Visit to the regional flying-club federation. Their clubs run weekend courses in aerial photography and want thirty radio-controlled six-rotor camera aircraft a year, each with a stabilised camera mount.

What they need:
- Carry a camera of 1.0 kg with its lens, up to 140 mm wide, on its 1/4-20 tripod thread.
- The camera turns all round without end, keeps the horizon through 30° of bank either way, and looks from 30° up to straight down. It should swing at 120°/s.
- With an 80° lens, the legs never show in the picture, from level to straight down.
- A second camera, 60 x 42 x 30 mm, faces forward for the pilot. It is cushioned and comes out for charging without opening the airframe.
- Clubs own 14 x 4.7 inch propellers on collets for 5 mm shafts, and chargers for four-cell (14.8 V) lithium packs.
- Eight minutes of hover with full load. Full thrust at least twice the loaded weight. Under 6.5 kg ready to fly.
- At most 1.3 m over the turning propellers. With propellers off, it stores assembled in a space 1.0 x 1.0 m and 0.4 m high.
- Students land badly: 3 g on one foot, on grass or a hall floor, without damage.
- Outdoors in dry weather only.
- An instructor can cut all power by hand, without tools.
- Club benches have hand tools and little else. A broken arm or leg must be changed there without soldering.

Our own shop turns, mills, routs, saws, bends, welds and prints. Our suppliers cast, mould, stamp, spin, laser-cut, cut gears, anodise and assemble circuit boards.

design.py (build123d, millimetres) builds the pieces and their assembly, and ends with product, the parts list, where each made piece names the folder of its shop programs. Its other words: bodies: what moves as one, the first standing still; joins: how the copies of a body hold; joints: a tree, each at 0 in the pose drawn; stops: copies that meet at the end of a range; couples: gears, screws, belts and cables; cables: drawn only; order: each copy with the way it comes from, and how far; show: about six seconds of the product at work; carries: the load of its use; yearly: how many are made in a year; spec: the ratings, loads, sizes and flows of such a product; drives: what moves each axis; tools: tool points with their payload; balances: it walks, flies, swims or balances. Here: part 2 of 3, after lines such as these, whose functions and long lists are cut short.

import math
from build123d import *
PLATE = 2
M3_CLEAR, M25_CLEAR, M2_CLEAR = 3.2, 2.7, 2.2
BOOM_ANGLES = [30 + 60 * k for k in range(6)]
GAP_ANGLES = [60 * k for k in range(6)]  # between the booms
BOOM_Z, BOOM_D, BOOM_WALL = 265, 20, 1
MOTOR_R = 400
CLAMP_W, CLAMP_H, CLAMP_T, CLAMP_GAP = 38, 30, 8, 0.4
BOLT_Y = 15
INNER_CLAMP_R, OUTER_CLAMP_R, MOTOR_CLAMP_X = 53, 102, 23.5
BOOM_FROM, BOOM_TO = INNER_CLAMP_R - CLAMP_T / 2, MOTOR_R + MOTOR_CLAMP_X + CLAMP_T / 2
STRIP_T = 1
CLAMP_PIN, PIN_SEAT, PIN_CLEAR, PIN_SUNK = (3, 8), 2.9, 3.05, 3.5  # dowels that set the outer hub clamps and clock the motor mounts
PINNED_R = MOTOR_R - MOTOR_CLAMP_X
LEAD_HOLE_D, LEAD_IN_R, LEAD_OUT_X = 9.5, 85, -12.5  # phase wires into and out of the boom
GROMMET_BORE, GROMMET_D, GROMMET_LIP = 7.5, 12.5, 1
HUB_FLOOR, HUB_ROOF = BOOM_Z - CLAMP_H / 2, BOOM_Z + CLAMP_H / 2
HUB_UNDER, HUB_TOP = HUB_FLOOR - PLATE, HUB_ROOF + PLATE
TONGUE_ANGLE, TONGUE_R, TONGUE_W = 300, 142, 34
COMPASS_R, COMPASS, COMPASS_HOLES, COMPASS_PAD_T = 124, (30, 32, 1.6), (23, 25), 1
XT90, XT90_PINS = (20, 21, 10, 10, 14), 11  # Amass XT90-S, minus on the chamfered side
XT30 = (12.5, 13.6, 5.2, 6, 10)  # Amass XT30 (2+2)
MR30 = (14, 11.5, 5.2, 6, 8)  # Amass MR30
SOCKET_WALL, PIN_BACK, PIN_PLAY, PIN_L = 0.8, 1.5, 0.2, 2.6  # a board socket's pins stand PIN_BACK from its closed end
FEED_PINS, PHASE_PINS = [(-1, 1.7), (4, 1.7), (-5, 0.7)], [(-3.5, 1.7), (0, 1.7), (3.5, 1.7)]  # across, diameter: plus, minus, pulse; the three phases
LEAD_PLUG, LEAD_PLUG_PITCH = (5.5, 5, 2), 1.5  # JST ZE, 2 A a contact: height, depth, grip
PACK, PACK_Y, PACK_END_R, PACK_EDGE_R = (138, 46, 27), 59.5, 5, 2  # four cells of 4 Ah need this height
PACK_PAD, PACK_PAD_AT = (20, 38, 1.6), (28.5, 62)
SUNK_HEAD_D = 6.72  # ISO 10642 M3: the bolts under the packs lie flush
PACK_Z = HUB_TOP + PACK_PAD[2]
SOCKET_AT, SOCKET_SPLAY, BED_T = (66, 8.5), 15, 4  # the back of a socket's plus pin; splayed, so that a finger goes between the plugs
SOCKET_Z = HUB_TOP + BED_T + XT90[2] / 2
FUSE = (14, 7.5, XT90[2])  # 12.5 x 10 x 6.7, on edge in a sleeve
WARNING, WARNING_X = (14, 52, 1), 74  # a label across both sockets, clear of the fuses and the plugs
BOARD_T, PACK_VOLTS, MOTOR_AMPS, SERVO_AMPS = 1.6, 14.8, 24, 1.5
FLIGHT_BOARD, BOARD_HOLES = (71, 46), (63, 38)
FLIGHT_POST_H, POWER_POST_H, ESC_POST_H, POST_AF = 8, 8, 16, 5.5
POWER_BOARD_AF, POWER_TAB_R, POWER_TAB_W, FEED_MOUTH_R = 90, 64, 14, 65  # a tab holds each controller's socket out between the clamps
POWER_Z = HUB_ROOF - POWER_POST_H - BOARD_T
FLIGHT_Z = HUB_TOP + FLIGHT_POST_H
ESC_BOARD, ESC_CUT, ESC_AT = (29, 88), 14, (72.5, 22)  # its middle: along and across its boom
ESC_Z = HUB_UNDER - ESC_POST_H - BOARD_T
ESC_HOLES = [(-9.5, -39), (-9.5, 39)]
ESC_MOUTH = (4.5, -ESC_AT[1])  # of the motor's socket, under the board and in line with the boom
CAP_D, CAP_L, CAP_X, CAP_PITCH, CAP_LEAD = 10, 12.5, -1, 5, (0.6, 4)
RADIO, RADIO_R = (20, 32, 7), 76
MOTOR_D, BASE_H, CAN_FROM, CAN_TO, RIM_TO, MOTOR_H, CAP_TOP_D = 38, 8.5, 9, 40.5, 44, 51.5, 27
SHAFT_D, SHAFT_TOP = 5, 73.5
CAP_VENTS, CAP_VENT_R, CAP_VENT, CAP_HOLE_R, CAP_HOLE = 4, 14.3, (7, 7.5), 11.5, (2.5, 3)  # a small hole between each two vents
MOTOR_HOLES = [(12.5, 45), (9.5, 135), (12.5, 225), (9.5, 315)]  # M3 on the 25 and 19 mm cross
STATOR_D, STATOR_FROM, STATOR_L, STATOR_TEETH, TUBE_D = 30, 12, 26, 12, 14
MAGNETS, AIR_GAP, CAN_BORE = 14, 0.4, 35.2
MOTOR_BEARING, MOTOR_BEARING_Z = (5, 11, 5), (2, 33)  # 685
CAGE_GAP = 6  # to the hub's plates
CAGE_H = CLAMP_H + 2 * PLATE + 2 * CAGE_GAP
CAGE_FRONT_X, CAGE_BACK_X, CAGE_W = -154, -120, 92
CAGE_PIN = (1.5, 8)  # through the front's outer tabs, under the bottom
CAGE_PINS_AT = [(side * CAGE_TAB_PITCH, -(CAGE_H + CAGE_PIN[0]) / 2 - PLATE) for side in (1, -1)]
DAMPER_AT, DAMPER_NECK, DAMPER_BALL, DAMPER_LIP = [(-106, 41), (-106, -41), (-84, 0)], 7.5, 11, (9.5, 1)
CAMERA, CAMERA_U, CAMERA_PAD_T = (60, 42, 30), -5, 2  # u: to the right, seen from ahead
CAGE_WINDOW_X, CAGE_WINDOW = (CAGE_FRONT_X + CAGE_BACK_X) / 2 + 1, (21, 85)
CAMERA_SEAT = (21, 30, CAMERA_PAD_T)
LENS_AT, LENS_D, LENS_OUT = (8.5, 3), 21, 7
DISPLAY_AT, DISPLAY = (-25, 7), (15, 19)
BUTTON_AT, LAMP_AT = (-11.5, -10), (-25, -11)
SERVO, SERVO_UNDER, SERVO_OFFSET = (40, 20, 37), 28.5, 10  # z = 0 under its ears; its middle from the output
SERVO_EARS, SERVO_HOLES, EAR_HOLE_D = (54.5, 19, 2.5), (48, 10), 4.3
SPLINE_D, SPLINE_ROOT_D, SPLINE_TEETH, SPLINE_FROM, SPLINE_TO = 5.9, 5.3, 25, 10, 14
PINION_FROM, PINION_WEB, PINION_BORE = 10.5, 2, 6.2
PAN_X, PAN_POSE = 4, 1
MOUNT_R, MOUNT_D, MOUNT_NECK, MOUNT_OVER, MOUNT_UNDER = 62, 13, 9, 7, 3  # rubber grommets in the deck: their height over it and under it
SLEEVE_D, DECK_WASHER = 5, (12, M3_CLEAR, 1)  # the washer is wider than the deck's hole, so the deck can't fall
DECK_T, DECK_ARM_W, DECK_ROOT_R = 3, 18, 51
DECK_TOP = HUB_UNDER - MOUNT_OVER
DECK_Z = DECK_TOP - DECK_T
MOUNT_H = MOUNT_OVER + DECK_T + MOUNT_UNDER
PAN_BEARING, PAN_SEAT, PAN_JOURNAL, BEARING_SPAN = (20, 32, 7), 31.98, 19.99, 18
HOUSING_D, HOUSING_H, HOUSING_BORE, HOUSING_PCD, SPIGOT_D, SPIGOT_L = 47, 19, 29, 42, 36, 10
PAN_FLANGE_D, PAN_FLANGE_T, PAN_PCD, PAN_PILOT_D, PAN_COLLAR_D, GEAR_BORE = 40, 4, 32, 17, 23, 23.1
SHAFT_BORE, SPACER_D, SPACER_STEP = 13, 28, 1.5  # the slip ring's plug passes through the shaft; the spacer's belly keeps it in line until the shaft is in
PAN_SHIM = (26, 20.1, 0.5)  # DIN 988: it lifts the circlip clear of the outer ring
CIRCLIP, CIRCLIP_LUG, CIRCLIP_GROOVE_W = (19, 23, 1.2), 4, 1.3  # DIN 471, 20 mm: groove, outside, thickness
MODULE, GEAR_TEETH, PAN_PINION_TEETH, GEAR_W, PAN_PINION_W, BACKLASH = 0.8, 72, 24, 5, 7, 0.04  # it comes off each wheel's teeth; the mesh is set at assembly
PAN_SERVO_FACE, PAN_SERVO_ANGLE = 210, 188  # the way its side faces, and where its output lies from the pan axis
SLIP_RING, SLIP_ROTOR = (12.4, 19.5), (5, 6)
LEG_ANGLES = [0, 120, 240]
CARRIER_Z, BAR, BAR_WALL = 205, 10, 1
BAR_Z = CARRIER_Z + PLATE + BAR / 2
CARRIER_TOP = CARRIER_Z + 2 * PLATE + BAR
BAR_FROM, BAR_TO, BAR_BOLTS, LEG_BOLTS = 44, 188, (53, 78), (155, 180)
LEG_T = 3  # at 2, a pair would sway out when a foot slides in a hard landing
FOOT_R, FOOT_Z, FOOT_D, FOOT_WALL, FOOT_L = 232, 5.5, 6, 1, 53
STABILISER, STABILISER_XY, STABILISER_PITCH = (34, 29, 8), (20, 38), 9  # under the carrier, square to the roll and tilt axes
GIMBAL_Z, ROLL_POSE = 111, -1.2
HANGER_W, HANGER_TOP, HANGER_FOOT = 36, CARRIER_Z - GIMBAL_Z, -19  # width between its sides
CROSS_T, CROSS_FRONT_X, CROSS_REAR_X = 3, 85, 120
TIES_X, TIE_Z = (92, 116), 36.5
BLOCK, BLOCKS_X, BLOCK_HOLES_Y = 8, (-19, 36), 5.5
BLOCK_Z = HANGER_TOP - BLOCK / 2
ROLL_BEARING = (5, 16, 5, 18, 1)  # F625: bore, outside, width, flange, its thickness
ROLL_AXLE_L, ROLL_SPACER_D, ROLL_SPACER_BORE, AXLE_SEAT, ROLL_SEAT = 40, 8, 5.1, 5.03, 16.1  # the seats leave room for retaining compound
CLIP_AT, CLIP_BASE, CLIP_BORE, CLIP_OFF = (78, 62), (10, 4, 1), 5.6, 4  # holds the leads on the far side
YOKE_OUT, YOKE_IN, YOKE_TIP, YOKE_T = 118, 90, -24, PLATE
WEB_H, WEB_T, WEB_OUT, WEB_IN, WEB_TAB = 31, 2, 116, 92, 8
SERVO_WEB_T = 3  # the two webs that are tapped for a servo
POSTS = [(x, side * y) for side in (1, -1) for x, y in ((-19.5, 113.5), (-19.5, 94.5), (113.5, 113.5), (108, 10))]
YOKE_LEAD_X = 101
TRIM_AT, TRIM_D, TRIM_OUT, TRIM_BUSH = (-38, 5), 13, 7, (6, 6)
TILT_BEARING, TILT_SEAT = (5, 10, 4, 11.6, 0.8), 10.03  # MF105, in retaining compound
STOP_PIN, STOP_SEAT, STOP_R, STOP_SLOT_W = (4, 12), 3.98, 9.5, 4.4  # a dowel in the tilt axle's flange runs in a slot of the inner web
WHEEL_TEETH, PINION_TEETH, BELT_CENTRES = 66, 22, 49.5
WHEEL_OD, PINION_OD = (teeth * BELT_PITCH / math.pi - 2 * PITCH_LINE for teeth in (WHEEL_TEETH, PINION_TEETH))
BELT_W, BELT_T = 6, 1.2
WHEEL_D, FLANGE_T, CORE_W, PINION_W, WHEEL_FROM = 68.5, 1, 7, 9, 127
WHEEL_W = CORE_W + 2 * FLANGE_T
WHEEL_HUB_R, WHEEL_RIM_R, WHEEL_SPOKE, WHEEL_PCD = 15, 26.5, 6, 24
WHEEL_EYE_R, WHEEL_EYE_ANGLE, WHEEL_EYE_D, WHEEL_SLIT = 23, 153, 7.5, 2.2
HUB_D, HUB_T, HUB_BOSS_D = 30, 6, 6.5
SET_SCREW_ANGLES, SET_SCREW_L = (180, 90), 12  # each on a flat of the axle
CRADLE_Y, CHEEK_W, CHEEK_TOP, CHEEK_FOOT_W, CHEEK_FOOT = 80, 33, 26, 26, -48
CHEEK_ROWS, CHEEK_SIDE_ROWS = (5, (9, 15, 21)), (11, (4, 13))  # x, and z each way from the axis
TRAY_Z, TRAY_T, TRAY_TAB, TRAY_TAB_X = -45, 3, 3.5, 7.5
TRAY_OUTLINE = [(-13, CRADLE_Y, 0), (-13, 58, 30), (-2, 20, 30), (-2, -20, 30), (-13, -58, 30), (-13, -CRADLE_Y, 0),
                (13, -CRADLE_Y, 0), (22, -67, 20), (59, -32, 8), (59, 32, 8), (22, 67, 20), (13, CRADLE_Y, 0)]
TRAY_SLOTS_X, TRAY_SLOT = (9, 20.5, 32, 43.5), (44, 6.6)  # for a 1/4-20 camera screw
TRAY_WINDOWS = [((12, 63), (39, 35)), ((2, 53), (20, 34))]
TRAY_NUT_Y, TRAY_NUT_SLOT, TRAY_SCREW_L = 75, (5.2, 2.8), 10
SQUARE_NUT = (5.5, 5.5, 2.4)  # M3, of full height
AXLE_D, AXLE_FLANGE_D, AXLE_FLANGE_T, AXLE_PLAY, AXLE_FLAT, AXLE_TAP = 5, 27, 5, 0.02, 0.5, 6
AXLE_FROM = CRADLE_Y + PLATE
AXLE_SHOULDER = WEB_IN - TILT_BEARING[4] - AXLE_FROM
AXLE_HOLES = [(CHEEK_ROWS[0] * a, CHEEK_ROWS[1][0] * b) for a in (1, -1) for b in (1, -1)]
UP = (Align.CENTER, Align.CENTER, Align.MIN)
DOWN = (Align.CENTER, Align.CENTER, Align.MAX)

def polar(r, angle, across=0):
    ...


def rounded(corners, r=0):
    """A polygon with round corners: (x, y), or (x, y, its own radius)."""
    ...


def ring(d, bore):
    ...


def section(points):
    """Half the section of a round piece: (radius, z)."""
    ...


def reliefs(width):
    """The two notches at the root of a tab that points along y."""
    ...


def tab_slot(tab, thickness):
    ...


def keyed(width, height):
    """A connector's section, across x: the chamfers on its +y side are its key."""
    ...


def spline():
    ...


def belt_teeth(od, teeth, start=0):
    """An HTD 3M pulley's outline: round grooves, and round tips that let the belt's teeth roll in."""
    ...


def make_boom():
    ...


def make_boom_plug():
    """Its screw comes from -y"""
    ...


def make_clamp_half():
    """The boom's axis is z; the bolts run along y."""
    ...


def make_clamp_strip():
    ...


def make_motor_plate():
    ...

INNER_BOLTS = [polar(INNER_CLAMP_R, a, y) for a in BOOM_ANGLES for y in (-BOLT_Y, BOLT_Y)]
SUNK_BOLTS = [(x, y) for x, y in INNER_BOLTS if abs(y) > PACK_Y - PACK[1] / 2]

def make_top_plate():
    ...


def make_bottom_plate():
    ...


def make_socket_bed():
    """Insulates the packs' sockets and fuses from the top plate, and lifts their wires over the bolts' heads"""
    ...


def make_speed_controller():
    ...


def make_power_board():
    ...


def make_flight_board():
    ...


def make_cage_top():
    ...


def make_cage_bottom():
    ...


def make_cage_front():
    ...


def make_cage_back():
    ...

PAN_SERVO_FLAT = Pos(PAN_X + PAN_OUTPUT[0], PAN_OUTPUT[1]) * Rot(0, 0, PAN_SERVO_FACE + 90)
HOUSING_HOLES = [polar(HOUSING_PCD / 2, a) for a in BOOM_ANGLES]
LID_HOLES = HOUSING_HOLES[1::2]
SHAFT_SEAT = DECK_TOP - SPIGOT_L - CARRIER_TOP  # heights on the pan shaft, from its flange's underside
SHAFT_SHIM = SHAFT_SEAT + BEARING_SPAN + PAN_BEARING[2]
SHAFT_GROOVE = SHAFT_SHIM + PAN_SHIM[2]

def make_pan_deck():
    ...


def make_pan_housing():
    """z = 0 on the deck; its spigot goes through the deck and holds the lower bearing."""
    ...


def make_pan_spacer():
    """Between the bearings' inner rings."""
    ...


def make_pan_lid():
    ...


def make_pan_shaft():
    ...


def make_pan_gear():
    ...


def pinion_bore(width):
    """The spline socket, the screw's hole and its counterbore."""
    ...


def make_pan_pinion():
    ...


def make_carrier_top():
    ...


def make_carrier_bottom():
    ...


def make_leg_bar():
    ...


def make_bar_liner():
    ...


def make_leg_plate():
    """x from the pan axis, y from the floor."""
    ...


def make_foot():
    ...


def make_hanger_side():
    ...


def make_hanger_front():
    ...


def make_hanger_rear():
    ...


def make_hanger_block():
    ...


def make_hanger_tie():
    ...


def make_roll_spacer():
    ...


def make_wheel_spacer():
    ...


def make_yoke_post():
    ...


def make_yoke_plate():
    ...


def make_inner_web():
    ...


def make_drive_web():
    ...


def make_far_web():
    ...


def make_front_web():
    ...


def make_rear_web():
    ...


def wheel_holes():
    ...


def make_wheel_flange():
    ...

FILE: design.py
def make_wheel_core():
    with BuildPart() as p:
        with BuildSketch():
            add(belt_teeth(WHEEL_OD, WHEEL_TEETH, WHEEL_EYE_ANGLE))
            add(wheel_holes(), mode=Mode.SUBTRACT)
            with PolarLocations(WHEEL_EYE_R, 1, WHEEL_EYE_ANGLE):
                Rectangle(WHEEL_D / 2, WHEEL_SLIT, align=(Align.MIN, Align.CENTER), mode=Mode.SUBTRACT)
        extrude(amount=CORE_W)
    return p.part


def make_belt_pinion():
    with BuildPart() as p:
        extrude(belt_teeth(PINION_OD, PINION_TEETH), PINION_W)
        add(pinion_bore(PINION_W), mode=Mode.SUBTRACT)
    return p.part


HUB_FROM = WEB_OUT + TILT_BEARING[4]
HUB_L = WHEEL_FROM - HUB_FROM
HUB_HOLES = [polar(WHEEL_PCD / 2, a) for a in (0, 120, 240)]


def make_wheel_hub():
    bore, boss, r, step = AXLE_D / 2, HUB_BOSS_D / 2, HUB_D / 2, HUB_L - HUB_T
    with BuildPart() as p:
        revolve(section([(bore, 0), (boss, 0), (boss, 1), (boss + 2, 1), (boss + 2, step), (r - 0.3, step), (r, step + 0.3), (r, HUB_L - 0.3), (r - 0.3, HUB_L), (bore, HUB_L)]), Axis.Z)
        with Locations(*[(x, y, HUB_L) for x, y in HUB_HOLES]):
            Hole(3 / 2, HUB_T)  # M3
        with Locations(*[Plane((*polar(r, a), HUB_L - HUB_T / 2), z_dir=(*polar(1, a), 0)) for a in SET_SCREW_ANGLES]):
            Hole(3 / 2, r - 1.5)  # M3 set screws
    return p.part


# ---------------------------------------------------------------- cradle
AXLE_L, STUB_L = WHEEL_FROM + WHEEL_W - AXLE_FROM, AXLE_SHOULDER + TILT_BEARING[2] + 1.5
AXLE_FLAT_FROM = WHEEL_FROM - HUB_T - AXLE_FROM


def flanged_axle(length):
    r, flange, shoulder = (AXLE_D - AXLE_PLAY) / 2, AXLE_FLANGE_D / 2, HUB_BOSS_D / 2
    with BuildPart() as p:
        revolve(section([(0, 0), (flange - 0.3, 0), (flange, 0.3), (flange, AXLE_FLANGE_T - 0.3), (flange - 0.3, AXLE_FLANGE_T), (shoulder, AXLE_FLANGE_T),
                         (shoulder, AXLE_SHOULDER), (r, AXLE_SHOULDER), (r, length - 0.4), (r - 0.4, length), (0, length)]), Axis.Z)
        with Locations(*AXLE_HOLES):
            Cylinder(3 / 2, AXLE_FLANGE_T, align=UP, mode=Mode.SUBTRACT)  # M3
        Cylinder(3 / 2, AXLE_TAP, align=UP, mode=Mode.SUBTRACT)  # M3
    return p.part


def make_tilt_axle():
    with BuildPart() as p:
        add(flanged_axle(AXLE_L))
        with Locations(*[Rot(0, 0, a) * Pos(AXLE_D / 2 - AXLE_FLAT, 0, AXLE_FLAT_FROM) for a in SET_SCREW_ANGLES]):
            Box(AXLE_D, AXLE_D, HUB_T, align=(Align.MIN, Align.CENTER, Align.MIN), mode=Mode.SUBTRACT)
        with Locations((STOP_R, 0, AXLE_FLANGE_T)):
            Hole(STOP_SEAT / 2, AXLE_FLANGE_T)
    return p.part


def make_tilt_stub():
    return flanged_axle(STUB_L)


def make_cheek():
    half, foot = CHEEK_W / 2, CHEEK_FOOT_W / 2
    side = [(foot, CHEEK_FOOT, 0.5), (foot, -20, 6), (half, -13, 10), (half, CHEEK_TOP, half - 0.5)]
    with BuildPart() as p:
        with BuildSketch():
            add(rounded(side + [(-x, y, r) for x, y, r in side[::-1]]))
            with Locations((0, 0), (0, TRAY_Z + TRAY_T / 2), *[(a * CHEEK_ROWS[0], b * z) for a in (1, -1) for b in (1, -1) for z in CHEEK_ROWS[1]]):
                Circle(M3_CLEAR / 2, mode=Mode.SUBTRACT)
            with Locations(*[(a * CHEEK_SIDE_ROWS[0], b * z) for a in (1, -1) for b in (1, -1) for z in CHEEK_SIDE_ROWS[1]]):
                Circle(M2_CLEAR / 2, mode=Mode.SUBTRACT)
            with Locations((TRAY_TAB_X, TRAY_Z + TRAY_T / 2), (-TRAY_TAB_X, TRAY_Z + TRAY_T / 2)):
                add(tab_slot(TRAY_TAB, TRAY_T), mode=Mode.SUBTRACT)
        extrude(amount=PLATE)
    return p.part


def make_tray():
    with BuildPart() as p:
        with BuildSketch():
            add(rounded(TRAY_OUTLINE))
            with GridLocations(2 * TRAY_TAB_X, 2 * CRADLE_Y, 2, 2):
                Rectangle(TRAY_TAB, 2 * PLATE)
                add(reliefs(TRAY_TAB), mode=Mode.SUBTRACT)
            with Locations(*[(x, 0) for x in TRAY_SLOTS_X]):
                SlotOverall(*TRAY_SLOT, rotation=90, mode=Mode.SUBTRACT)
            for side in (1, -1):
                for (x0, y0), (x1, y1) in TRAY_WINDOWS:
                    SlotCenterPoint(((x0 + x1) / 2, side * (y0 + y1) / 2), (x1, side * y1), 8, mode=Mode.SUBTRACT)
                with Locations((0, side * CRADLE_Y)):  # the cross slot for a screw and its nut
                    SlotOverall(2 * TRAY_SCREW_L, M3_CLEAR, rotation=90, mode=Mode.SUBTRACT)
                with Locations((0, side * (TRAY_NUT_Y - TRAY_NUT_SLOT[1] / 2))):
                    SlotCenterToCenter(*TRAY_NUT_SLOT, mode=Mode.SUBTRACT)
        extrude(amount=TRAY_T)
    return p.part


# ---------------------------------------------------------------- bought: motor
def make_motor_base():
    r, tube = MOTOR_D / 2, STATOR_FROM + STATOR_L
    with BuildPart() as p:
        Cylinder(r, BASE_H, align=UP)
        with Locations((0, 0, 2)):
            Cylinder(r - 2.5, BASE_H, align=UP, mode=Mode.SUBTRACT)
        Cylinder(TUBE_D / 2, tube, align=UP)
        with Locations(*[polar(*h) for h in MOTOR_HOLES]):
            Cylinder(3, 6, align=UP)
            Cylinder(3 / 2, 6, align=UP, mode=Mode.SUBTRACT)
        for a in GAP_ANGLES:
            with BuildSketch(Plane((*polar(r - 3.2, a + 30), 4.6), x_dir=(*polar(1, a + 120), 0), z_dir=(*polar(1, a + 30), 0))):
                SlotOverall(12, 4.6)
            extrude(amount=4, mode=Mode.SUBTRACT)
        Cylinder(4, tube, align=UP, mode=Mode.SUBTRACT)
        Cylinder(MOTOR_BEARING[1] / 2, MOTOR_BEARING_Z[0] + MOTOR_BEARING[2], align=UP, mode=Mode.SUBTRACT)
        with Locations((0, 0, tube)):
            Hole(MOTOR_BEARING[1] / 2, MOTOR_BEARING[2])
        with Locations((LEAD_OUT_X, 0, 0)):
            Cylinder(GROMMET_BORE / 2, 2, align=UP, mode=Mode.SUBTRACT)
    return p.part


def stator_teeth():
    with BuildSketch() as s:
        with PolarLocations(11, STATOR_TEETH):
            Rectangle(6, 2.2)
    return s.sketch


def make_motor_stator():
    with BuildPart() as p:
        with BuildSketch(Plane.XY.offset(STATOR_FROM)):
            add(ring(STATOR_D, STATOR_D - 2.4))
            with PolarLocations(STATOR_D / 2, STATOR_TEETH, 180 / STATOR_TEETH):
                Rectangle(4, 1.6, mode=Mode.SUBTRACT)
            add(stator_teeth())
            add(ring(18, TUBE_D))
        extrude(amount=STATOR_L)
    return p.part


def make_motor_winding():
    with BuildPart() as p:
        with BuildSketch(Plane.XY.offset(STATOR_FROM - 2)):
            with PolarLocations(11.3, STATOR_TEETH):
                Rectangle(4.2, 4.5)
        extrude(amount=STATOR_L + 4)
        with BuildSketch(Plane.XY.offset(STATOR_FROM - 3)):
            add(ring(27, 19))
        extrude(amount=1)
        with BuildSketch(Plane.XY.offset(STATOR_FROM)):
            add(stator_teeth())
        extrude(amount=STATOR_L, mode=Mode.SUBTRACT)
    return p.part


def make_motor_magnets():
    with BuildPart() as p:
        with BuildSketch(Plane.XY.offset(STATOR_FROM - 1)):
            add(ring(CAN_BORE, STATOR_D + 2 * AIR_GAP))
        extrude(amount=STATOR_L + 1)
        with BuildSketch(Plane.XY.offset(STATOR_FROM)):
            with PolarLocations(CAN_BORE / 2, MAGNETS):
                Rectangle(6, 1.6)
        extrude(amount=STATOR_L, mode=Mode.SUBTRACT)
    return p.part


def make_motor_can():
    with BuildPart() as p:
        with BuildSketch(Plane.XY.offset(CAN_FROM)):
            add(ring(MOTOR_D, CAN_BORE))
        extrude(amount=CAN_TO - CAN_FROM)
    return p.part


def make_motor_cap():
    r, top, bore, spigot = MOTOR_D / 2, CAP_TOP_D / 2, SHAFT_D / 2, CAN_BORE / 2
    with BuildPart() as p:
        revolve(section([(bore, 38.1), (3.4, 38.1), (5.5, 42), (5.5, 47), (top - 1, 47), (spigot - 1.2, RIM_TO - 1), (spigot - 1.2, CAN_TO - 2), (spigot, CAN_TO - 2), (spigot, CAN_TO),
                         (r, CAN_TO), (r, RIM_TO), (top, MOTOR_H), (8, MOTOR_H), (8, MOTOR_H - 2), (bore, MOTOR_H - 2)]), Axis.Z)
        with BuildSketch(Plane.XY.offset(RIM_TO + 0.5)):
            with PolarLocations(CAP_VENT_R, CAP_VENTS):
                RectangleRounded(*CAP_VENT, 2.5)
        extrude(amount=MOTOR_H, mode=Mode.SUBTRACT)
        with Locations((0, 0, MOTOR_H)):
            with PolarLocations(CAP_HOLE_R, CAP_VENTS, 180 / CAP_VENTS):
                Hole(CAP_HOLE[0] / 2, CAP_HOLE[1])
    return p.part


def make_motor_shaft():
    """With its circlip and its collar."""
    r, clip, collar = SHAFT_D / 2, MOTOR_BEARING_Z[0], MOTOR_H - 2
    with BuildPart() as p:
        revolve(section([(0, 0.3), (r, 0.3), (r, clip - 0.7), (3.6, clip - 0.7), (3.6, clip), (r, clip), (r, collar), (7.5, collar), (7.5, collar + 1.5), (r, collar + 1.5),
                         (r, SHAFT_TOP - 0.4), (r - 0.4, SHAFT_TOP), (0, SHAFT_TOP)]), Axis.Z)
    return p.part


def make_motor_bearing():
    with BuildPart() as p:
        extrude(ring(MOTOR_BEARING[1], MOTOR_BEARING[0] + 0.02), MOTOR_BEARING[2])
    return p.part


# ---------------------------------------------------------------- bought: other units
def make_servo_case():
    with BuildPart() as p:
        with Locations((SERVO_OFFSET, 0, -SERVO_UNDER)):
            Box(*SERVO, align=UP)
        fillet(p.edges().filter_by(Axis.Z), 1.2)
        with BuildSketch():
            with Locations((SERVO_OFFSET, 0)):
                RectangleRounded(*SERVO_EARS[:2], 1.5)
                with GridLocations(*SERVO_HOLES, 2, 2):
                    Circle(EAR_HOLE_D / 2, mode=Mode.SUBTRACT)
        extrude(amount=SERVO_EARS[2])
        Cylinder(6, SPLINE_FROM, align=UP)
        with Locations((0, 0, SPLINE_FROM)):
            Hole(3.03, 6)
    return p.part


def make_servo_output():
    with BuildPart() as p:
        with Locations((0, 0, SPLINE_FROM)):
            Cylinder(3, 6, align=DOWN)
        with BuildSketch(Plane.XY.offset(SPLINE_FROM)):
            Polygon(*spline(), align=None)
        extrude(amount=SPLINE_TO - SPLINE_FROM)
        with Locations((0, 0, SPLINE_TO)):
            Hole(3 / 2, 6)
    return p.part


def make_belt():
    """Its back only: the teeth lie in the pulleys' grooves"""
    slope = math.degrees(math.acos((WHEEL_OD - PINION_OD) / 2 / BELT_CENTRES))
    with BuildPart() as p:
        for grow, mode in ((BELT_T, Mode.ADD), (0, Mode.SUBTRACT)):
            big, small = WHEEL_OD / 2 + grow, PINION_OD / 2 + grow
            on_wheel, on_pinion = (lambda a: polar(big, a)), (lambda a: Vector(polar(small, a)) + Vector(BELT_CENTRES, 0))
            with BuildSketch():
                with BuildLine():
                    ThreePointArc(on_wheel(slope), on_wheel(180), on_wheel(-slope))
                    Line(on_wheel(-slope), on_pinion(-slope))
                    ThreePointArc(on_pinion(-slope), on_pinion(0), on_pinion(slope))
                    Line(on_pinion(slope), on_wheel(slope))
                make_face()
            extrude(amount=BELT_W, mode=mode)
    return p.part


def make_bearing(bore, outside, width, flange=0, lip=0):
    """The inner and the outer ring; a flange lies at z = 0."""
    split = bore + 0.32 * (outside - bore)
    with BuildPart() as inner:
        extrude(ring(split, bore), width)
    with BuildPart() as outer:
        extrude(ring(outside, split + 0.1), width)
        if flange:
            extrude(ring(flange, outside), lip)
        for z in (0, width - 0.2):  # the shields lie a little deeper than the rings
            with BuildSketch(Plane.XY.offset(z)):
                Circle((outside - 0.3 * (outside - bore)) / 2)
            extrude(amount=0.2, mode=Mode.SUBTRACT)
    return inner.part, outer.part


def make_circlip():
    with BuildPart() as p:
        with BuildSketch():
            add(ring(CIRCLIP[1], CIRCLIP[0]))
            with Locations(*[polar((CIRCLIP[0] + CIRCLIP_LUG) / 2, a) for a in (14, -14)]):
                Circle(CIRCLIP_LUG / 2 - 0.1)
                Circle(1, mode=Mode.SUBTRACT)
            Rectangle(CIRCLIP[1], 1.2, align=(Align.MIN, Align.CENTER), mode=Mode.SUBTRACT)
        extrude(amount=CIRCLIP[2])
    return p.part


def make_slip_ring_case():
    """The kind without a flange; z = 0 at its top."""
    with BuildPart() as p:
        Cylinder(SLIP_RING[0] / 2, SLIP_RING[1], align=DOWN)
        with Locations((0, 0, -SLIP_RING[1])):
            Cylinder(SLIP_ROTOR[0] / 2 + 0.03, 10, align=UP, mode=Mode.SUBTRACT)
    return p.part


def make_slip_ring_rotor():
    with BuildPart() as p:
        with Locations((0, 0, 10 - SLIP_RING[1])):
            Cylinder(SLIP_ROTOR[0] / 2, 10 + SLIP_ROTOR[1] + 2, align=DOWN)
    return p.part


def make_deck_grommet():
    """As fitted, squeezed by 1; z = 0 under its lower lip."""
    bore, neck, r, deck = SLEEVE_D / 2, MOUNT_NECK / 2, MOUNT_D / 2, MOUNT_UNDER + DECK_T
    with BuildPart() as p:
        revolve(section([(bore, 0), (r - 1, 0), (r, 1), (r, MOUNT_UNDER), (neck, MOUNT_UNDER), (neck, deck), (r, deck), (r, MOUNT_H), (bore + 0.5, MOUNT_H), (bore, MOUNT_H - 0.5)]), Axis.Z)
    return p.part


def make_cage_damper():
    """A hollow rubber ball with a neck and a lip for each plate; z = 0 in its middle."""
    neck, lip, face = DAMPER_NECK / 2, DAMPER_LIP[0] / 2, CAGE_GAP / 2
    end = face + PLATE + DAMPER_LIP[1]
    with BuildPart() as p:
        with BuildSketch(Plane.XZ):
            with BuildLine():
                for s in (1, -1):
                    Polyline((lip, s * face), (neck, s * face), (neck, s * (face + PLATE)), (lip, s * (face + PLATE)), (lip - 0.5, s * end), (1, s * end), (1, s * (face - 1)))
                ThreePointArc((lip, face), (DAMPER_BALL / 2, 0), (lip, -face))
                ThreePointArc((1, face - 1), (2.9, 0), (1, 1 - face))
            make_face()
        revolve(axis=Axis.Z)
    return p.part


def make_boom_grommet():
    """As it lies in the boom's wall; the boom's axis is x."""
    outside, inside = BOOM_D, BOOM_D - 2 * BOOM_WALL
    with BuildPart() as p:
        with BuildSketch():
            add(ring(GROMMET_D, GROMMET_BORE))
        extrude(amount=BOOM_D)
        with BuildSketch(Plane.YZ):
            add(ring(outside + 2 * GROMMET_LIP, inside - 2 * GROMMET_LIP))
        extrude(amount=GROMMET_D, both=True, mode=Mode.INTERSECT)
        with BuildPart(mode=Mode.SUBTRACT):
            with BuildSketch(Plane.YZ):
                add(ring(outside, inside))
            extrude(amount=GROMMET_D, both=True)
            Cylinder(LEAD_HOLE_D / 2, BOOM_D, align=UP, mode=Mode.SUBTRACT)
    return p.part


def make_yoke_grommet():
    bore, neck, lip, top = GROMMET_BORE / 2, LEAD_HOLE_D / 2, GROMMET_D / 2, YOKE_T + GROMMET_LIP
    with BuildPart() as p:
        revolve(section([(bore, -GROMMET_LIP), (lip, -GROMMET_LIP), (lip, 0), (neck, 0), (neck, YOKE_T), (lip, YOKE_T), (lip, top), (bore, top)]), Axis.Z)
    return p.part


def make_cable_clip():
    """The leads run along x."""
    with BuildPart() as p:
        Box(*CLIP_BASE, align=UP)
        with BuildSketch(Plane.YZ):
            with Locations((0, CLIP_OFF)):
                add(ring(CLIP_BORE + 1.6, CLIP_BORE))
        extrude(amount=2, both=True)
    return p.part


def make_board_post(height, stud=0):
    with BuildPart() as p:
        with BuildSketch():
            RegularPolygon(POST_AF / 2, 6, major_radius=False)
        extrude(amount=height)
        with Locations((0, 0, height)):
            Hole(3 / 2, height - 1.5 if stud else height)
        if stud:
            Cylinder(3 / 2, stud, align=DOWN)
    return p.part


def make_block(size, edge=0.8):
    """A radio, fuse or pad."""
    with BuildPart() as p:
        Box(*size, align=UP)
        if edge:
            fillet(p.edges(), edge)
    return p.part


def make_pack():
    with BuildPart() as p:
        Box(*PACK, align=UP)
        fillet(p.edges().filter_by(Axis.Y), PACK_END_R)
        fillet(p.faces().filter_by(Axis.Y).edges(), PACK_EDGE_R)
    return p.part


def make_capacitor():
    """Lying along y, its leads toward -y and on z = 0."""
    d, reach = CAP_LEAD
    with BuildPart() as p:
        with BuildSketch(Plane.XZ):
            with Locations((0, d / 2)):
                Circle(CAP_D / 2)
        extrude(amount=-CAP_L)
        fillet(p.edges().filter_by(GeomType.CIRCLE), 0.8)
        with BuildSketch(Plane.XZ):
            with Locations((CAP_PITCH / 2, d / 2), (-CAP_PITCH / 2, d / 2)):
                Rectangle(d, d)
        extrude(amount=reach)
    return p.part


def make_socket(size, pins=()):
    """x = 0 at its mouth, z = 0 in its middle; pins stand on its top."""
    length, width, height, depth, _ = size
    with BuildPart() as p:
        extrude(keyed(width, height), -length)
        extrude(keyed(width - 2 * SOCKET_WALL, height - 2 * SOCKET_WALL), -depth, mode=Mode.SUBTRACT)
        for across, d in pins:
            with Locations((PIN_BACK - length, across, 0)):
                Cylinder(d / 2, height / 2 + PIN_L, align=UP)
    return p.part


def make_plug(size):
    """x = 0 at its socket's mouth."""
    _, width, height, depth, grip = size
    with BuildPart() as p:
        extrude(keyed(width, height), grip)
        extrude(keyed(width - 2 * SOCKET_WALL, height - 2 * SOCKET_WALL), -depth)
        chamfer(p.faces().sort_by(Axis.X)[0].edges(), 0.4)
    return p.part


def make_lead_plug(ways):
    """x = 0 at its socket's mouth."""
    height, depth, grip = LEAD_PLUG
    with BuildPart() as p:
        for length in (grip, -depth):
            extrude(keyed(LEAD_PLUG_PITCH * (ways + 1), height), length)
    return p.part


STABILISER_IN = Pos(-STABILISER[0] / 2, 0) * Rot(0, 0, 180)
STABILISER_OUTS = [Pos(STABILISER[0] / 2, k * STABILISER_PITCH) for k in (-1, 0, 1)]  # trimmer, tilt servo, roll servo


def make_stabiliser():
    with BuildPart() as p:
        Box(*STABILISER)
        fillet(p.edges(), 0.8)
        for ways, sockets in ((6, [STABILISER_IN]), (3, STABILISER_OUTS)):
            with Locations(*sockets):
                add(make_lead_plug(ways), mode=Mode.SUBTRACT)
    return p.part


def compass_plate(thickness, grow=0):
    with BuildPart() as p:
        with BuildSketch():
            RectangleRounded(COMPASS[0] + grow, COMPASS[1] + grow, 3)
            with GridLocations(*COMPASS_HOLES, 2, 2):
                Circle(M2_CLEAR / 2, mode=Mode.SUBTRACT)
        extrude(amount=thickness)
    return p.part


def make_trim_body():
    """z = 0 on the web, its bush toward -z."""
    with BuildPart() as p:
        Cylinder(TRIM_D / 2, TRIM_OUT, align=UP)
        fillet(p.edges().sort_by(Axis.Z)[-1], 1)
        with Locations((0, TRIM_D / 2, 1)):
            Box(9, 4, 2.5, align=UP)
        Cylinder(TRIM_BUSH[0] / 2, TRIM_BUSH[1], align=DOWN)
        Cylinder(1.5, TRIM_BUSH[1] + 3, align=DOWN)
        with Locations((0, 0, -TRIM_BUSH[1] - 3)):
            Box(3, 0.8, 2, mode=Mode.SUBTRACT)  # for a screwdriver, through the rear web's window
    return p.part


CAMERA_AT = (CAMERA_U, CAMERA_PAD_T + (CAMERA[1] - CAGE_H) / 2)


def make_camera_body():
    """In the frame of the cage's front plate: z = 0 on its face, which looks along +z."""
    with BuildPart() as p:
        with Locations(CAMERA_AT):
            Box(*CAMERA, align=DOWN)
        fillet(p.edges(), 3)
        with Locations(LENS_AT):
            Cylinder(LENS_D / 2, LENS_OUT, align=UP)
        chamfer(p.edges().sort_by(Axis.Z)[-1], 0.8)
        with Locations((*LENS_AT, LENS_OUT)):
            Hole(LENS_D / 2 - 1.6, 2)
        with Locations(BUTTON_AT):
            Cylinder(4.5, 0.8, align=UP)
        with Locations(DISPLAY_AT):
            Box(DISPLAY[0] - 3, DISPLAY[1] - 2, 2, mode=Mode.SUBTRACT)
        with Locations((CAMERA_U + CAMERA[0] / 2, 4, -8)):  # USB and microphone sockets
            Box(6, 8, 3.5, mode=Mode.SUBTRACT)
            with Locations((0, -13, 0)):
                Cylinder(2, 6, rotation=(0, 90, 0), mode=Mode.SUBTRACT)
    return p.part


def make_camera_pad():
    """As fitted, squeezed by a third."""
    with BuildPart() as p:
        Box(CAMERA[0] - 8, CAMERA[1] - 6, CAMERA_PAD_T, align=UP)
        Box(30, 12, CAMERA_PAD_T, align=UP, mode=Mode.SUBTRACT)  # over the camera's video socket
    return p.part


def make_camera_lens():
    r = LENS_D / 2 - 1.6
    with BuildPart() as p:
        with BuildSketch(Plane.XZ):
            with BuildLine():
                Polyline((0, 3.2), (0, 0), (r, 0), (r, 1.6))
                TangentArc((0, 3.2), (r, 1.6), tangent=(1, 0))
            make_face()
        revolve(axis=Axis.Z)
    return p.part


# ---------------------------------------------------------------- bought: fasteners
def make_cap_screw(d, length):
    head, high, key = {2: (3.8, 2, 1.5), 3: (5.5, 3, 2.5)}[d]
    with BuildPart() as p:
        Cylinder(head / 2, high, align=UP)
        chamfer(p.edges().sort_by(Axis.Z)[-1], d / 10)
        Cylinder(d / 2, length, align=DOWN)
        with BuildSketch(Plane.XY.offset(high)):
            RegularPolygon(key / 2, 6, major_radius=False)
        extrude(amount=-0.55 * high, mode=Mode.SUBTRACT)
    return p.part


def make_sunk_screw(length):
    r, head = 3 / 2, SUNK_HEAD_D / 2
    with BuildPart() as p:
        revolve(section([(0, 0), (head, 0), (r, r - head), (r, -length), (0, -length)]), Axis.Z)
        with BuildSketch():
            RegularPolygon(1, 6, major_radius=False)
        extrude(amount=-1.1, mode=Mode.SUBTRACT)
    return p.part


def make_button_screw(d, length):
    head, high, key = {2.5: (4.7, 1.4, 1.5), 3: (5.7, 1.65, 2)}[d]
    with BuildPart() as p:
        with BuildSketch(Plane.XZ):
            with BuildLine():
                Polyline((0.45 * d, high), (0, high), (0, -length), (d / 2, -length), (d / 2, 0), (head / 2, 0), (head / 2, 0.2))
                RadiusArc((0.45 * d, high), (head / 2, 0.2), 0.7 * head)
            make_face()
        revolve(axis=Axis.Z)
        with BuildSketch(Plane.XY.offset(high)):
            RegularPolygon(key / 2, 6, major_radius=False)
        extrude(amount=-0.6 * high, mode=Mode.SUBTRACT)
    return p.part


def make_flange_screw(length):
    """ISO 7380-2 M3: its flange covers a servo's ear hole."""
    with BuildPart() as p:
        add(make_button_screw(3, length))
        Cylinder(6.9 / 2, 0.6, align=UP)
    return p.part


def make_set_screw(d, length):
    with BuildPart() as p:
        Cylinder(d / 2, length, align=DOWN)
        with BuildSketch():
            RegularPolygon(d / 4, 6, major_radius=False)
        extrude(amount=-2, mode=Mode.SUBTRACT)
    return p.part

def make_nut(d, flats, height, collar=0):
    with BuildPart() as p:
        with BuildSketch():
            RegularPolygon(flats / 2, 6, major_radius=False)
        extrude(amount=height)
        if collar:
            Cylinder(flats / 2 - 0.15, height + collar, align=UP)
            chamfer(p.edges().sort_by(Axis.Z)[-1], 0.4)
        Hole(d / 2)
    return p.part


def make_square_nut():
    with BuildPart() as p:
        Box(*SQUARE_NUT, align=UP)
        Hole(3 / 2)
    return p.part


def make_ring(d, bore, height):
    with BuildPart() as p:
        extrude(ring(d, bore), height)
    return p.part


def make_dowel(d, length):
    with BuildPart() as p:
        Cylinder(d / 2, length, align=UP)
        chamfer(p.edges().filter_by(GeomType.CIRCLE), d / 10)
    return p.part


# ---------------------------------------------------------------- where things stand
def on(origin, x_dir, z_dir):
    return Plane(origin, x_dir=x_dir, z_dir=z_dir).location


def up(z):
    return Pos(0, 0, z)


def grid(size):
    return [Pos(a * size[0] / 2, b * size[1] / 2) for a in (1, -1) for b in (1, -1)]


def side_plane(y):
    """A plate in x and z, its underside at y, its top toward -y."""
    return on((0, y, 0), (1, 0, 0), (0, -1, 0))


def cross_plane(x):
    """A plate in y and z, its underside at x, its top toward +x."""
    return on((x, 0, 0), (0, 1, 0), (1, 0, 0))


def outward(side, y, x=0, z=0):
    """z points away from the middle, on the side +y or -y."""
    return on((x, side * y, z), (1, 0, 0), (0, side, 0))


FLIP = Rot(180, 0, 0)
SIDES = (-1, 1)  # near, far
BOOMS = [Rot(0, 0, a) for a in BOOM_ANGLES]
MOTORS = [b * Pos(MOTOR_R, 0, HUB_TOP) for b in BOOMS]
CLAMP_RADII = (INNER_CLAMP_R, OUTER_CLAMP_R, PINNED_R, MOTOR_R + MOTOR_CLAMP_X)
CLAMPS = [b * Pos(r, 0, BOOM_Z) for b in BOOMS for r in CLAMP_RADII]
bolts_at = lambda *radii: [b * Pos(r, side * BOLT_Y) for b in BOOMS for r in radii for side in SIDES]
ESCS = [b * Pos(*ESC_AT, ESC_Z) for b in BOOMS]
ESC_POSTS = [b * Pos(*ESC_AT) * Pos(*h) for b in BOOMS for h in ESC_HOLES]
PHASE_SOCKETS = [e * Pos(*ESC_MOUTH, -MR30[2] / 2) for e in ESCS]
FEED_SOCKETS = [Rot(0, 0, a) * Pos(FEED_MOUTH_R, 0, POWER_Z - XT30[2] / 2) for a in GAP_ANGLES]
PACK_SOCKET = Pos(*SOCKET_AT) * Rot(0, 0, SOCKET_SPLAY) * Pos(XT90[0], XT90_PINS / 2)
PACK_SOCKETS = [up(SOCKET_Z) * FLIP * PACK_SOCKET, up(SOCKET_Z) * PACK_SOCKET]  # the near one is turned over: both have key and minus outboard
MOUNTS = [Pos(*polar(MOUNT_R, a)) for a in GAP_ANGLES]
MOUNT_Z = HUB_UNDER - MOUNT_H
TONGUE = Rot(0, 0, TONGUE_ANGLE) * Pos(COMPASS_R, 0, HUB_FLOOR)
COMPASS_TOP = COMPASS_PAD_T + COMPASS[2]
RADIOS = {name: Rot(0, 0, a) * Pos(RADIO_R, 0, HUB_ROOF - RADIO[2]) for name, a in (("radio", 0), ("receiver", 60), ("video", 120))}
cage_plane = lambda x: on((x + PLATE, 0, BOOM_Z), (0, -1, 0), (-1, 0, 0))
NOSE = cage_plane(CAGE_FRONT_X)
PAN_AXIS = Pos(PAN_X, 0)
PAN_SERVO = PAN_SERVO_FLAT * up(DECK_Z) * FLIP
CARRIER = PAN_AXIS * Rot(0, 0, PAN_POSE)
LEGS = [CARRIER * Rot(0, 0, a) for a in LEG_ANGLES]
HANGER = CARRIER * up(GIMBAL_Z)
YOKE = HANGER * Rot(ROLL_POSE, 0, 0)
ROLL_SERVO = YOKE * on((WEB_OUT, BELT_CENTRES, 0), (0, 1, 0), (1, 0, 0))
TILT_SERVO = YOKE * on((BELT_CENTRES, -WEB_OUT, 0), (-1, 0, 0), (0, -1, 0))
SERVOS = [PAN_SERVO, ROLL_SERVO, TILT_SERVO]
MESH = PAN_SERVO_ANGLE + 180 + (PAN_SERVO_ANGLE - PAN_POSE) * GEAR_TEETH / PAN_PINION_TEETH + 180 / PAN_PINION_TEETH  # a gap faces the gear's tooth
OUTPUTS = [PAN_SERVO * Rot(0, 0, PAN_SERVO_FACE + 90 - MESH), ROLL_SERVO, TILT_SERVO]
servo_holes = lambda servo: [servo * Pos(SERVO_OFFSET, 0) * g for g in grid(SERVO_HOLES)]
WHEELS = [HANGER * cross_plane(WHEEL_FROM), YOKE * side_plane(-WHEEL_FROM)]
wheel_screws = lambda wheel: [wheel * Pos(*h) for h in HUB_HOLES]
WHEEL_HUB = YOKE * side_plane(-HUB_FROM)
ROLL_BEARINGS = [HANGER * cross_plane(CROSS_FRONT_X + CROSS_T + ROLL_BEARING[4]) * FLIP, HANGER * cross_plane(CROSS_REAR_X - ROLL_BEARING[4])]
TILT_BEARINGS = [YOKE * outward(-1, WEB_IN - TILT_BEARING[4]), YOKE * outward(-1, HUB_FROM) * FLIP, YOKE * outward(1, WEB_IN - TILT_BEARING[4])]
PAN_BEARINGS = [PAN_AXIS * up(DECK_TOP - SPIGOT_L + z) for z in (0, BEARING_SPAN)]
LID_TOP = DECK_TOP + HOUSING_H + PLATE
ROTOR_END = LID_TOP - SLIP_RING[1] - SLIP_ROTOR[1] - 2
TRIM = YOKE * on((WEB_IN, *TRIM_AT), (0, -1, 0), (-1, 0, 0))
STABILISER_AT = CARRIER * Pos(*STABILISER_XY, CARRIER_Z - STABILISER[2] / 2)
TRAY_MID = TRAY_Z + TRAY_T / 2

if __name__ == "__main__":
    boom, clamp, strip, motor_plate = make_boom(), make_clamp_half(), make_clamp_strip(), make_motor_plate()
    base, stator, winding, motor_bearing = make_motor_base(), make_motor_stator(), make_motor_winding(), make_motor_bearing()
    magnets, can, cap, shaft = make_motor_magnets(), make_motor_can(), make_motor_cap(), make_motor_shaft()
    esc, capacitor, damper, boom_plug = make_speed_controller(), make_capacitor(), make_cage_damper(), make_boom_plug()
    deck_grommet, deck_sleeve, deck_washer = make_deck_grommet(), make_ring(SLEEVE_D, 3, MOUNT_H), make_ring(*DECK_WASHER)
    phase_socket, phase_plug, feed_socket, feed_plug = make_socket(MR30, PHASE_PINS), make_plug(MR30), make_socket(XT30, FEED_PINS), make_plug(XT30)
    clamp_pin, cage_pin, gimbal_plug = make_dowel(*CLAMP_PIN), make_dowel(*CAGE_PIN), make_lead_plug(3)
    esc_post, power_post, flight_post = make_board_post(ESC_POST_H), make_board_post(POWER_POST_H), make_board_post(FLIGHT_POST_H, stud=6)
    pack, pack_pad, pack_socket, pack_plug, radio = make_pack(), make_block(PACK_PAD, 0), make_socket(XT90), make_plug(XT90), make_block(RADIO)
    servo_case, servo_output, belt_pinion, belt = make_servo_case(), make_servo_output(), make_belt_pinion(), make_belt()
    leg_bar, leg_plate, foot = make_leg_bar(), make_leg_plate(), make_foot()
    hanger_side, hanger_block, hanger_tie, roll_spacer = make_hanger_side(), make_hanger_block(), make_hanger_tie(), make_roll_spacer()
    yoke_plate, yoke_post, inner_web, cheek = make_yoke_plate(), make_yoke_post(), make_inner_web(), make_cheek()
    wheel_flange, wheel_core = make_wheel_flange(), make_wheel_core()
    pan_inner, pan_outer = make_bearing(*PAN_BEARING)
    roll_inner, roll_outer = make_bearing(*ROLL_BEARING)
    tilt_inner, tilt_outer = make_bearing(*TILT_BEARING)
    boom_grommet, bar_liner, fuse, set_screw = make_boom_grommet(), make_bar_liner(), make_block(FUSE), make_set_screw(3, SET_SCREW_L)
    button = {length: make_button_screw(3, length) for length in (5, 6, 8, 10, 14, 20, 22)}
    flange_screw = {length: make_flange_screw(length) for length in (6, 10)}
    cap_screw, sunk_screw = {length: make_cap_screw(3, length) for length in (6, 40)}, make_sunk_screw(40)
    housing_screw, root_screw, compass_screw, square_nut = make_button_screw(2.5, 8), make_button_screw(2.5, 12), make_cap_screw(2, 8), make_square_nut()
    lock_nut, small_nut, washer = make_nut(3, 5.5, 2.4, 1.6), make_nut(2, 4, 1.6, 0.6), make_ring(7, M3_CLEAR, 0.5)
    assembly = Compound(children=[
        up(HUB_UNDER) * make_bottom_plate(),  # Bottom plate-1
        up(HUB_ROOF) * make_top_plate(),  # Top plate-1
        *[b * Pos(BOOM_FROM, 0, BOOM_Z) * boom for b in BOOMS],  # Boom
        *[b * Pos(r, 0, BOOM_Z) * turn * boom_grommet for b in BOOMS for r, turn in ((LEAD_IN_R, FLIP), (MOTOR_R + LEAD_OUT_X, Rot(0, 0, 0)))],  # Boom grommet
        *[c * turn * cross_plane(-CLAMP_T / 2) * clamp for turn in (FLIP, Rot(0, 0, 0)) for c in CLAMPS],  # Clamp half
        *[b * Pos(0, 0, BOOM_Z) * cross_plane(BOOM_FROM) * boom_plug for b in BOOMS],  # Boom plug
        *[b * Pos(INNER_CLAMP_R, 0, HUB_UNDER) * FLIP * root_screw for b in BOOMS],  # Root screw
        *[b * Pos(r, 0, HUB_FLOOR - sunk) * clamp_pin for b in BOOMS for r, sunk in ((OUTER_CLAMP_R, PIN_SUNK), (PINNED_R, 0))],  # Clamp pin
        *[b * up(HUB_TOP) * cap_screw[40] for b in bolts_at(OUTER_CLAMP_R) + [Pos(*at) for at in INNER_BOLTS if at not in SUNK_BOLTS]],  # Hub bolt
        *[Pos(*at, HUB_TOP) * sunk_screw for at in SUNK_BOLTS],  # Sunk bolt
        *[b * up(HUB_UNDER) * FLIP * lock_nut for b in bolts_at(*CLAMP_RADII[:2])],  # Hub nut
        *[m * up(-PLATE) * motor_plate for m in MOTORS],  # Motor plate
        *[b * Pos(r, 0, HUB_FLOOR - STRIP_T) * strip for b in BOOMS for r in CLAMP_RADII[2:]],  # Clamp strip
        *[b * up(HUB_TOP) * washer for b in bolts_at(*CLAMP_RADII[2:])],  # Mount washer
        *[b * up(HUB_TOP + 0.5) * cap_screw[40] for b in bolts_at(*CLAMP_RADII[2:])],  # Mount bolt
        *[b * up(HUB_FLOOR - STRIP_T) * FLIP * lock_nut for b in bolts_at(*CLAMP_RADII[2:])],  # Mount nut
        *[m * Pos(*polar(*h), -PLATE) * FLIP * cap_screw[6] for m in MOTORS for h in MOTOR_HOLES],  # Motor screw
        *[m * base for m in MOTORS],  # Motor base
        *[m * stator for m in MOTORS],  # Motor stator
        *[m * winding for m in MOTORS],  # Motor winding
        *[m * up(z) * motor_bearing for m in MOTORS for z in MOTOR_BEARING_Z],  # Motor bearing
        *[m * shaft for m in MOTORS],  # Motor shaft
        *[Pos(m.position) * cap for m in MOTORS],  # Motor cap
        *[m * can for m in MOTORS],  # Motor can
        *[m * magnets for m in MOTORS],  # Motor magnets
        *[e * esc for e in ESCS],  # Speed controller
        *[e * Pos(CAP_X, ESC_BOARD[1] / 2 + 0.5, BOARD_T) * capacitor for e in ESCS],  # Capacitor
        *[s * phase_socket for s in PHASE_SOCKETS],  # Phase socket
        *[s * phase_plug for s in PHASE_SOCKETS],  # Phase plug
        *[p * up(ESC_Z + BOARD_T) * esc_post for p in ESC_POSTS],  # Controller post
        *[p * place * button[8] for place in (up(HUB_FLOOR), up(ESC_Z) * FLIP) for p in ESC_POSTS],  # Controller screw
        up(POWER_Z) * make_power_board(),  # Power board-1
        *[s * feed_socket for s in FEED_SOCKETS],  # Feed socket
        *[s * feed_plug for s in FEED_SOCKETS],  # Feed plug
        up(FLIGHT_Z) * make_flight_board(),  # Flight board-1
        *[g * up(POWER_Z + BOARD_T) * power_post for g in grid(BOARD_HOLES)],  # Power post
        *[g * up(HUB_TOP) * flight_post for g in grid(BOARD_HOLES)],  # Flight post
        *[g * place * button[5] for place in (up(POWER_Z) * FLIP, up(FLIGHT_Z + BOARD_T)) for g in grid(BOARD_HOLES)],  # Board screw
        RADIOS["radio"] * radio,  # Telemetry radio-1
        RADIOS["receiver"] * radio,  # Receiver-1
        RADIOS["video"] * radio,  # Video transmitter-1
        TONGUE * compass_plate(COMPASS_PAD_T, -1),  # Compass pad-1
        TONGUE * up(COMPASS_PAD_T) * compass_plate(COMPASS[2]),  # Compass-1
        TONGUE * Pos(-1, -2, COMPASS_TOP) * make_block((14, 20, 3), 0.3),  # Compass plug-1
        *[TONGUE * g * up(COMPASS_TOP) * compass_screw for g in grid(COMPASS_HOLES)],  # Compass screw
        *[TONGUE * g * up(-PLATE) * FLIP * small_nut for g in grid(COMPASS_HOLES)],  # Compass nut
        *[Pos(end * PACK_PAD_AT[0], side * PACK_PAD_AT[1], HUB_TOP) * pack_pad for side in SIDES for end in SIDES],  # Pack pad
        *[Pos(0, side * PACK_Y, PACK_Z) * pack for side in SIDES],  # Pack
        up(HUB_TOP) * make_socket_bed(),  # Socket bed-1
        *[s * Pos(-XT90[0] - FUSE[0] / 2, -XT90_PINS / 2, -FUSE[2] / 2) * fuse for s in PACK_SOCKETS],  # Pack fuse
        *[s * pack_socket for s in PACK_SOCKETS],  # Pack socket
        *[s * pack_plug for s in PACK_SOCKETS],  # Pack plug
        Pos(WARNING_X, 0, SOCKET_Z + XT90[2] / 2) * make_block(WARNING, 0),  # Warning label-1
        up(BOOM_Z + CAGE_H / 2) * make_cage_top(),  # Cage top-1
        up(BOOM_Z - CAGE_H / 2 - PLATE) * make_cage_bottom(),  # Cage bottom-1
        NOSE * make_cage_front(),  # Cage front-1
        cage_plane(CAGE_BACK_X) * make_cage_back(),  # Cage back-1
        *[NOSE * Pos(*at, -CAGE_PIN[1] / 2) * cage_pin for at in CAGE_PINS_AT],  # Cage pin
        *[Pos(*at, z) * damper for z, count in ((HUB_TOP + CAGE_GAP / 2, 3), (HUB_UNDER - CAGE_GAP / 2, 2)) for at in DAMPER_AT[:count]],  # Cage damper
        NOSE * make_camera_body(),  # Nose camera-1
        NOSE * Pos(*LENS_AT, LENS_OUT - 2) * make_camera_lens(),  # Nose lens-1
        NOSE * Pos(*DISPLAY_AT, -1) * make_block((DISPLAY[0] - 3, DISPLAY[1] - 2, 0.8), 0),  # Nose display-1
        NOSE * Pos(*CAMERA_AT, -CAMERA[2] - CAMERA_PAD_T) * make_camera_pad(),  # Camera pad-1
        Pos(CAGE_WINDOW_X, -CAMERA_U, BOOM_Z - CAGE_H / 2) * make_block(CAMERA_SEAT, 0),  # Camera seat-1
        *[m * up(HUB_FLOOR) * button[22] for m in MOUNTS],  # Deck bolt
        *[m * up(MOUNT_Z) * deck_sleeve for m in MOUNTS],  # Deck sleeve
        *[m * up(MOUNT_Z) * deck_grommet for m in MOUNTS],  # Deck grommet
        *[m * up(MOUNT_Z) * FLIP * deck_washer for m in MOUNTS],  # Deck washer
        *[m * up(MOUNT_Z - DECK_WASHER[2]) * FLIP * lock_nut for m in MOUNTS],  # Deck nut
        up(DECK_Z) * make_pan_deck(),  # Pan deck-1
        PAN_AXIS * up(DECK_TOP) * make_pan_housing(),  # Pan housing-1
        PAN_AXIS * up(LID_TOP - PLATE) * make_pan_lid(),  # Pan lid-1
        *[PAN_AXIS * Pos(*h) * place * housing_screw for place, holes in ((up(DECK_Z) * FLIP, HOUSING_HOLES), (up(LID_TOP), LID_HOLES)) for h in holes],  # Housing screw
        *[b * pan_inner for b in PAN_BEARINGS],  # Pan bearing inner
        *[b * pan_outer for b in PAN_BEARINGS],  # Pan bearing outer
        PAN_AXIS * up(LID_TOP) * make_slip_ring_case(),  # Slip ring-1
        CARRIER * up(LID_TOP) * make_slip_ring_rotor(),  # Slip ring rotor-1
        CARRIER * up(ROTOR_END) * make_ring(SHAFT_BORE, *SLIP_ROTOR),  # Rotor bush-1
        CARRIER * up(CARRIER_TOP) * make_pan_shaft(),  # Pan shaft-1
        CARRIER * up(CARRIER_TOP + SHAFT_SEAT + PAN_BEARING[2]) * make_pan_spacer(),  # Pan spacer-1
        CARRIER * up(CARRIER_TOP + SHAFT_SHIM) * make_ring(*PAN_SHIM),  # Pan shim-1
        CARRIER * up(CARRIER_TOP + SHAFT_GROOVE) * make_circlip(),  # Circlip-1
        CARRIER * up(CARRIER_TOP + PAN_FLANGE_T) * make_pan_gear(),  # Pan gear-1
        *[CARRIER * Pos(*polar(PAN_PCD / 2, a), CARRIER_TOP + PAN_FLANGE_T + GEAR_W) * button[8] for a in range(0, 360, 90)],  # Gear screw
        *[CARRIER * Pos(*polar(PAN_PCD / 2, a), CARRIER_TOP - PLATE) * FLIP * button[6] for a in range(45, 360, 90)],  # Carrier screw
        *[s * servo_case for s in SERVOS],  # Servo
        *[o * servo_output for o in OUTPUTS],  # Servo output
        *[h * up(SERVO_EARS[2]) * flange_screw[10] for h in servo_holes(PAN_SERVO)],  # Pan servo screw
        *[h * up(-DECK_T) * FLIP * lock_nut for h in servo_holes(PAN_SERVO)],  # Pan servo nut
        *[h * up(SERVO_EARS[2]) * flange_screw[6] for s in SERVOS[1:] for h in servo_holes(s)],  # Servo screw
        OUTPUTS[0] * up(PINION_FROM) * make_pan_pinion(),  # Pan pinion-1
        *[o * up(PINION_FROM) * belt_pinion for o in OUTPUTS[1:]],  # Belt pinion
        *[o * up(SPLINE_TO + PINION_WEB) * button[6] for o in OUTPUTS],  # Pinion screw
        CARRIER * up(CARRIER_TOP - PLATE) * make_carrier_top(),  # Carrier top-1
        CARRIER * up(CARRIER_Z) * make_carrier_bottom(),  # Carrier bottom-1
        STABILISER_AT * make_stabiliser(),  # Stabiliser-1
        STABILISER_AT * STABILISER_IN * make_lead_plug(6),  # Slip ring plug-1
        *[STABILISER_AT * s * gimbal_plug for s in STABILISER_OUTS],  # Gimbal plug
        *[leg * Pos(BAR_FROM, 0, BAR_Z) * leg_bar for leg in LEGS],  # Leg bar
        *[leg * Pos(BAR_FROM, 0, BAR_Z) * bar_liner for leg in LEGS],  # Bar liner
        *[leg * Pos(r, 0, CARRIER_TOP) * button[20] for leg in LEGS for r in BAR_BOLTS],  # Bar bolt
        *[leg * Pos(r, 0, CARRIER_Z) * FLIP * lock_nut for leg in LEGS for r in BAR_BOLTS],  # Bar nut
        *[leg * side_plane(y) * leg_plate for leg in LEGS for y in (-BAR / 2, BAR / 2 + LEG_T)],  # Leg plate
        *[leg * outward(1, BAR / 2 + LEG_T, r, BAR_Z) * button[22] for leg in LEGS for r in LEG_BOLTS],  # Leg bolt
        *[leg * outward(-1, BAR / 2 + LEG_T, r, BAR_Z) * lock_nut for leg in LEGS for r in LEG_BOLTS],  # Leg nut
        *[leg * outward(1, 0, FOOT_R, FOOT_Z) * foot for leg in LEGS],  # Foot
        *[HANGER * side_plane(y) * hanger_side for y in (-HANGER_W / 2, HANGER_W / 2 + PLATE)],  # Hanger side
        HANGER * cross_plane(CROSS_FRONT_X) * make_hanger_front(),  # Hanger front-1
        HANGER * cross_plane(CROSS_REAR_X) * make_hanger_rear(),  # Hanger rear-1
        *[HANGER * Pos(x, 0, BLOCK_Z) * hanger_block for x in BLOCKS_X],  # Hanger block
        *[HANGER * outward(1, -HANGER_W / 2, x, TIE_Z) * hanger_tie for x in TIES_X],  # Hanger tie
        *[HANGER * outward(side, HANGER_W / 2 + PLATE, x, z) * button[8] for side in SIDES for xs, z in ((BLOCKS_X, BLOCK_Z), (TIES_X, TIE_Z)) for x in xs],  # Hanger screw
        *[CARRIER * Pos(x, side * BLOCK_HOLES_Y, CARRIER_Z + PLATE) * button[8] for x in BLOCKS_X for side in SIDES],  # Block screw
        HANGER * outward(1, HANGER_W / 2, *CLIP_AT) * FLIP * make_cable_clip(),  # Cable clip-1
        *[b * roll_inner for b in ROLL_BEARINGS],  # Roll bearing inner
        *[b * roll_outer for b in ROLL_BEARINGS],  # Roll bearing outer
        HANGER * cross_plane(CROSS_REAR_X + CROSS_T) * make_wheel_spacer(),  # Wheel spacer-1
        *[w * up(z) * wheel_flange for w in WHEELS for z in (0, FLANGE_T + CORE_W)],  # Wheel flange
        *[w * up(FLANGE_T) * wheel_core for w in WHEELS],  # Wheel core
        *[s * up(CROSS_REAR_X - WHEEL_FROM) * FLIP * button[22] for s in wheel_screws(WHEELS[0])],  # Roll wheel bolt
        *[s * up(WHEEL_W) * lock_nut for s in wheel_screws(WHEELS[0])],  # Roll wheel nut
        *[s * up(WHEEL_W) * button[14] for s in wheel_screws(WHEELS[1])],  # Tilt wheel screw
        *[YOKE * plane * up((WHEEL_W - BELT_W) / 2) * belt for plane in (cross_plane(WHEEL_FROM), side_plane(-WHEEL_FROM))],  # Belt
        YOKE * cross_plane((WEB_IN + WEB_OUT - ROLL_AXLE_L) / 2) * make_dowel(AXLE_D - AXLE_PLAY, ROLL_AXLE_L),  # Roll axle-1
        *[YOKE * plane * roll_spacer for plane in (cross_plane(WEB_IN) * FLIP, cross_plane(WEB_OUT))],  # Roll spacer
        *[YOKE * up(z) * yoke_plate for z in (-WEB_H / 2 - YOKE_T, WEB_H / 2)],  # Yoke plate
        *[YOKE * Pos(*p, -WEB_H / 2) * yoke_post for p in POSTS],  # Yoke post
        *[YOKE * Pos(*p) * turn * up(WEB_H / 2 + YOKE_T) * button[6] for turn in (FLIP, Rot(0, 0, 0)) for p in POSTS],  # Yoke screw
        YOKE * Pos(YOKE_LEAD_X, 0, WEB_H / 2) * make_yoke_grommet(),  # Yoke grommet-1
        *[YOKE * side_plane(y) * inner_web for y in (-WEB_IN, WEB_IN + WEB_T)],  # Inner web
        YOKE * side_plane(SERVO_WEB_T - WEB_OUT) * make_drive_web(),  # Drive web-1
        YOKE * side_plane(WEB_OUT) * make_far_web(),  # Far web-1
        YOKE * cross_plane(WEB_IN) * make_front_web(),  # Front web-1
        YOKE * cross_plane(WEB_OUT - SERVO_WEB_T) * make_rear_web(),  # Rear web-1
        TRIM * make_trim_body(),  # Roll trimmer-1
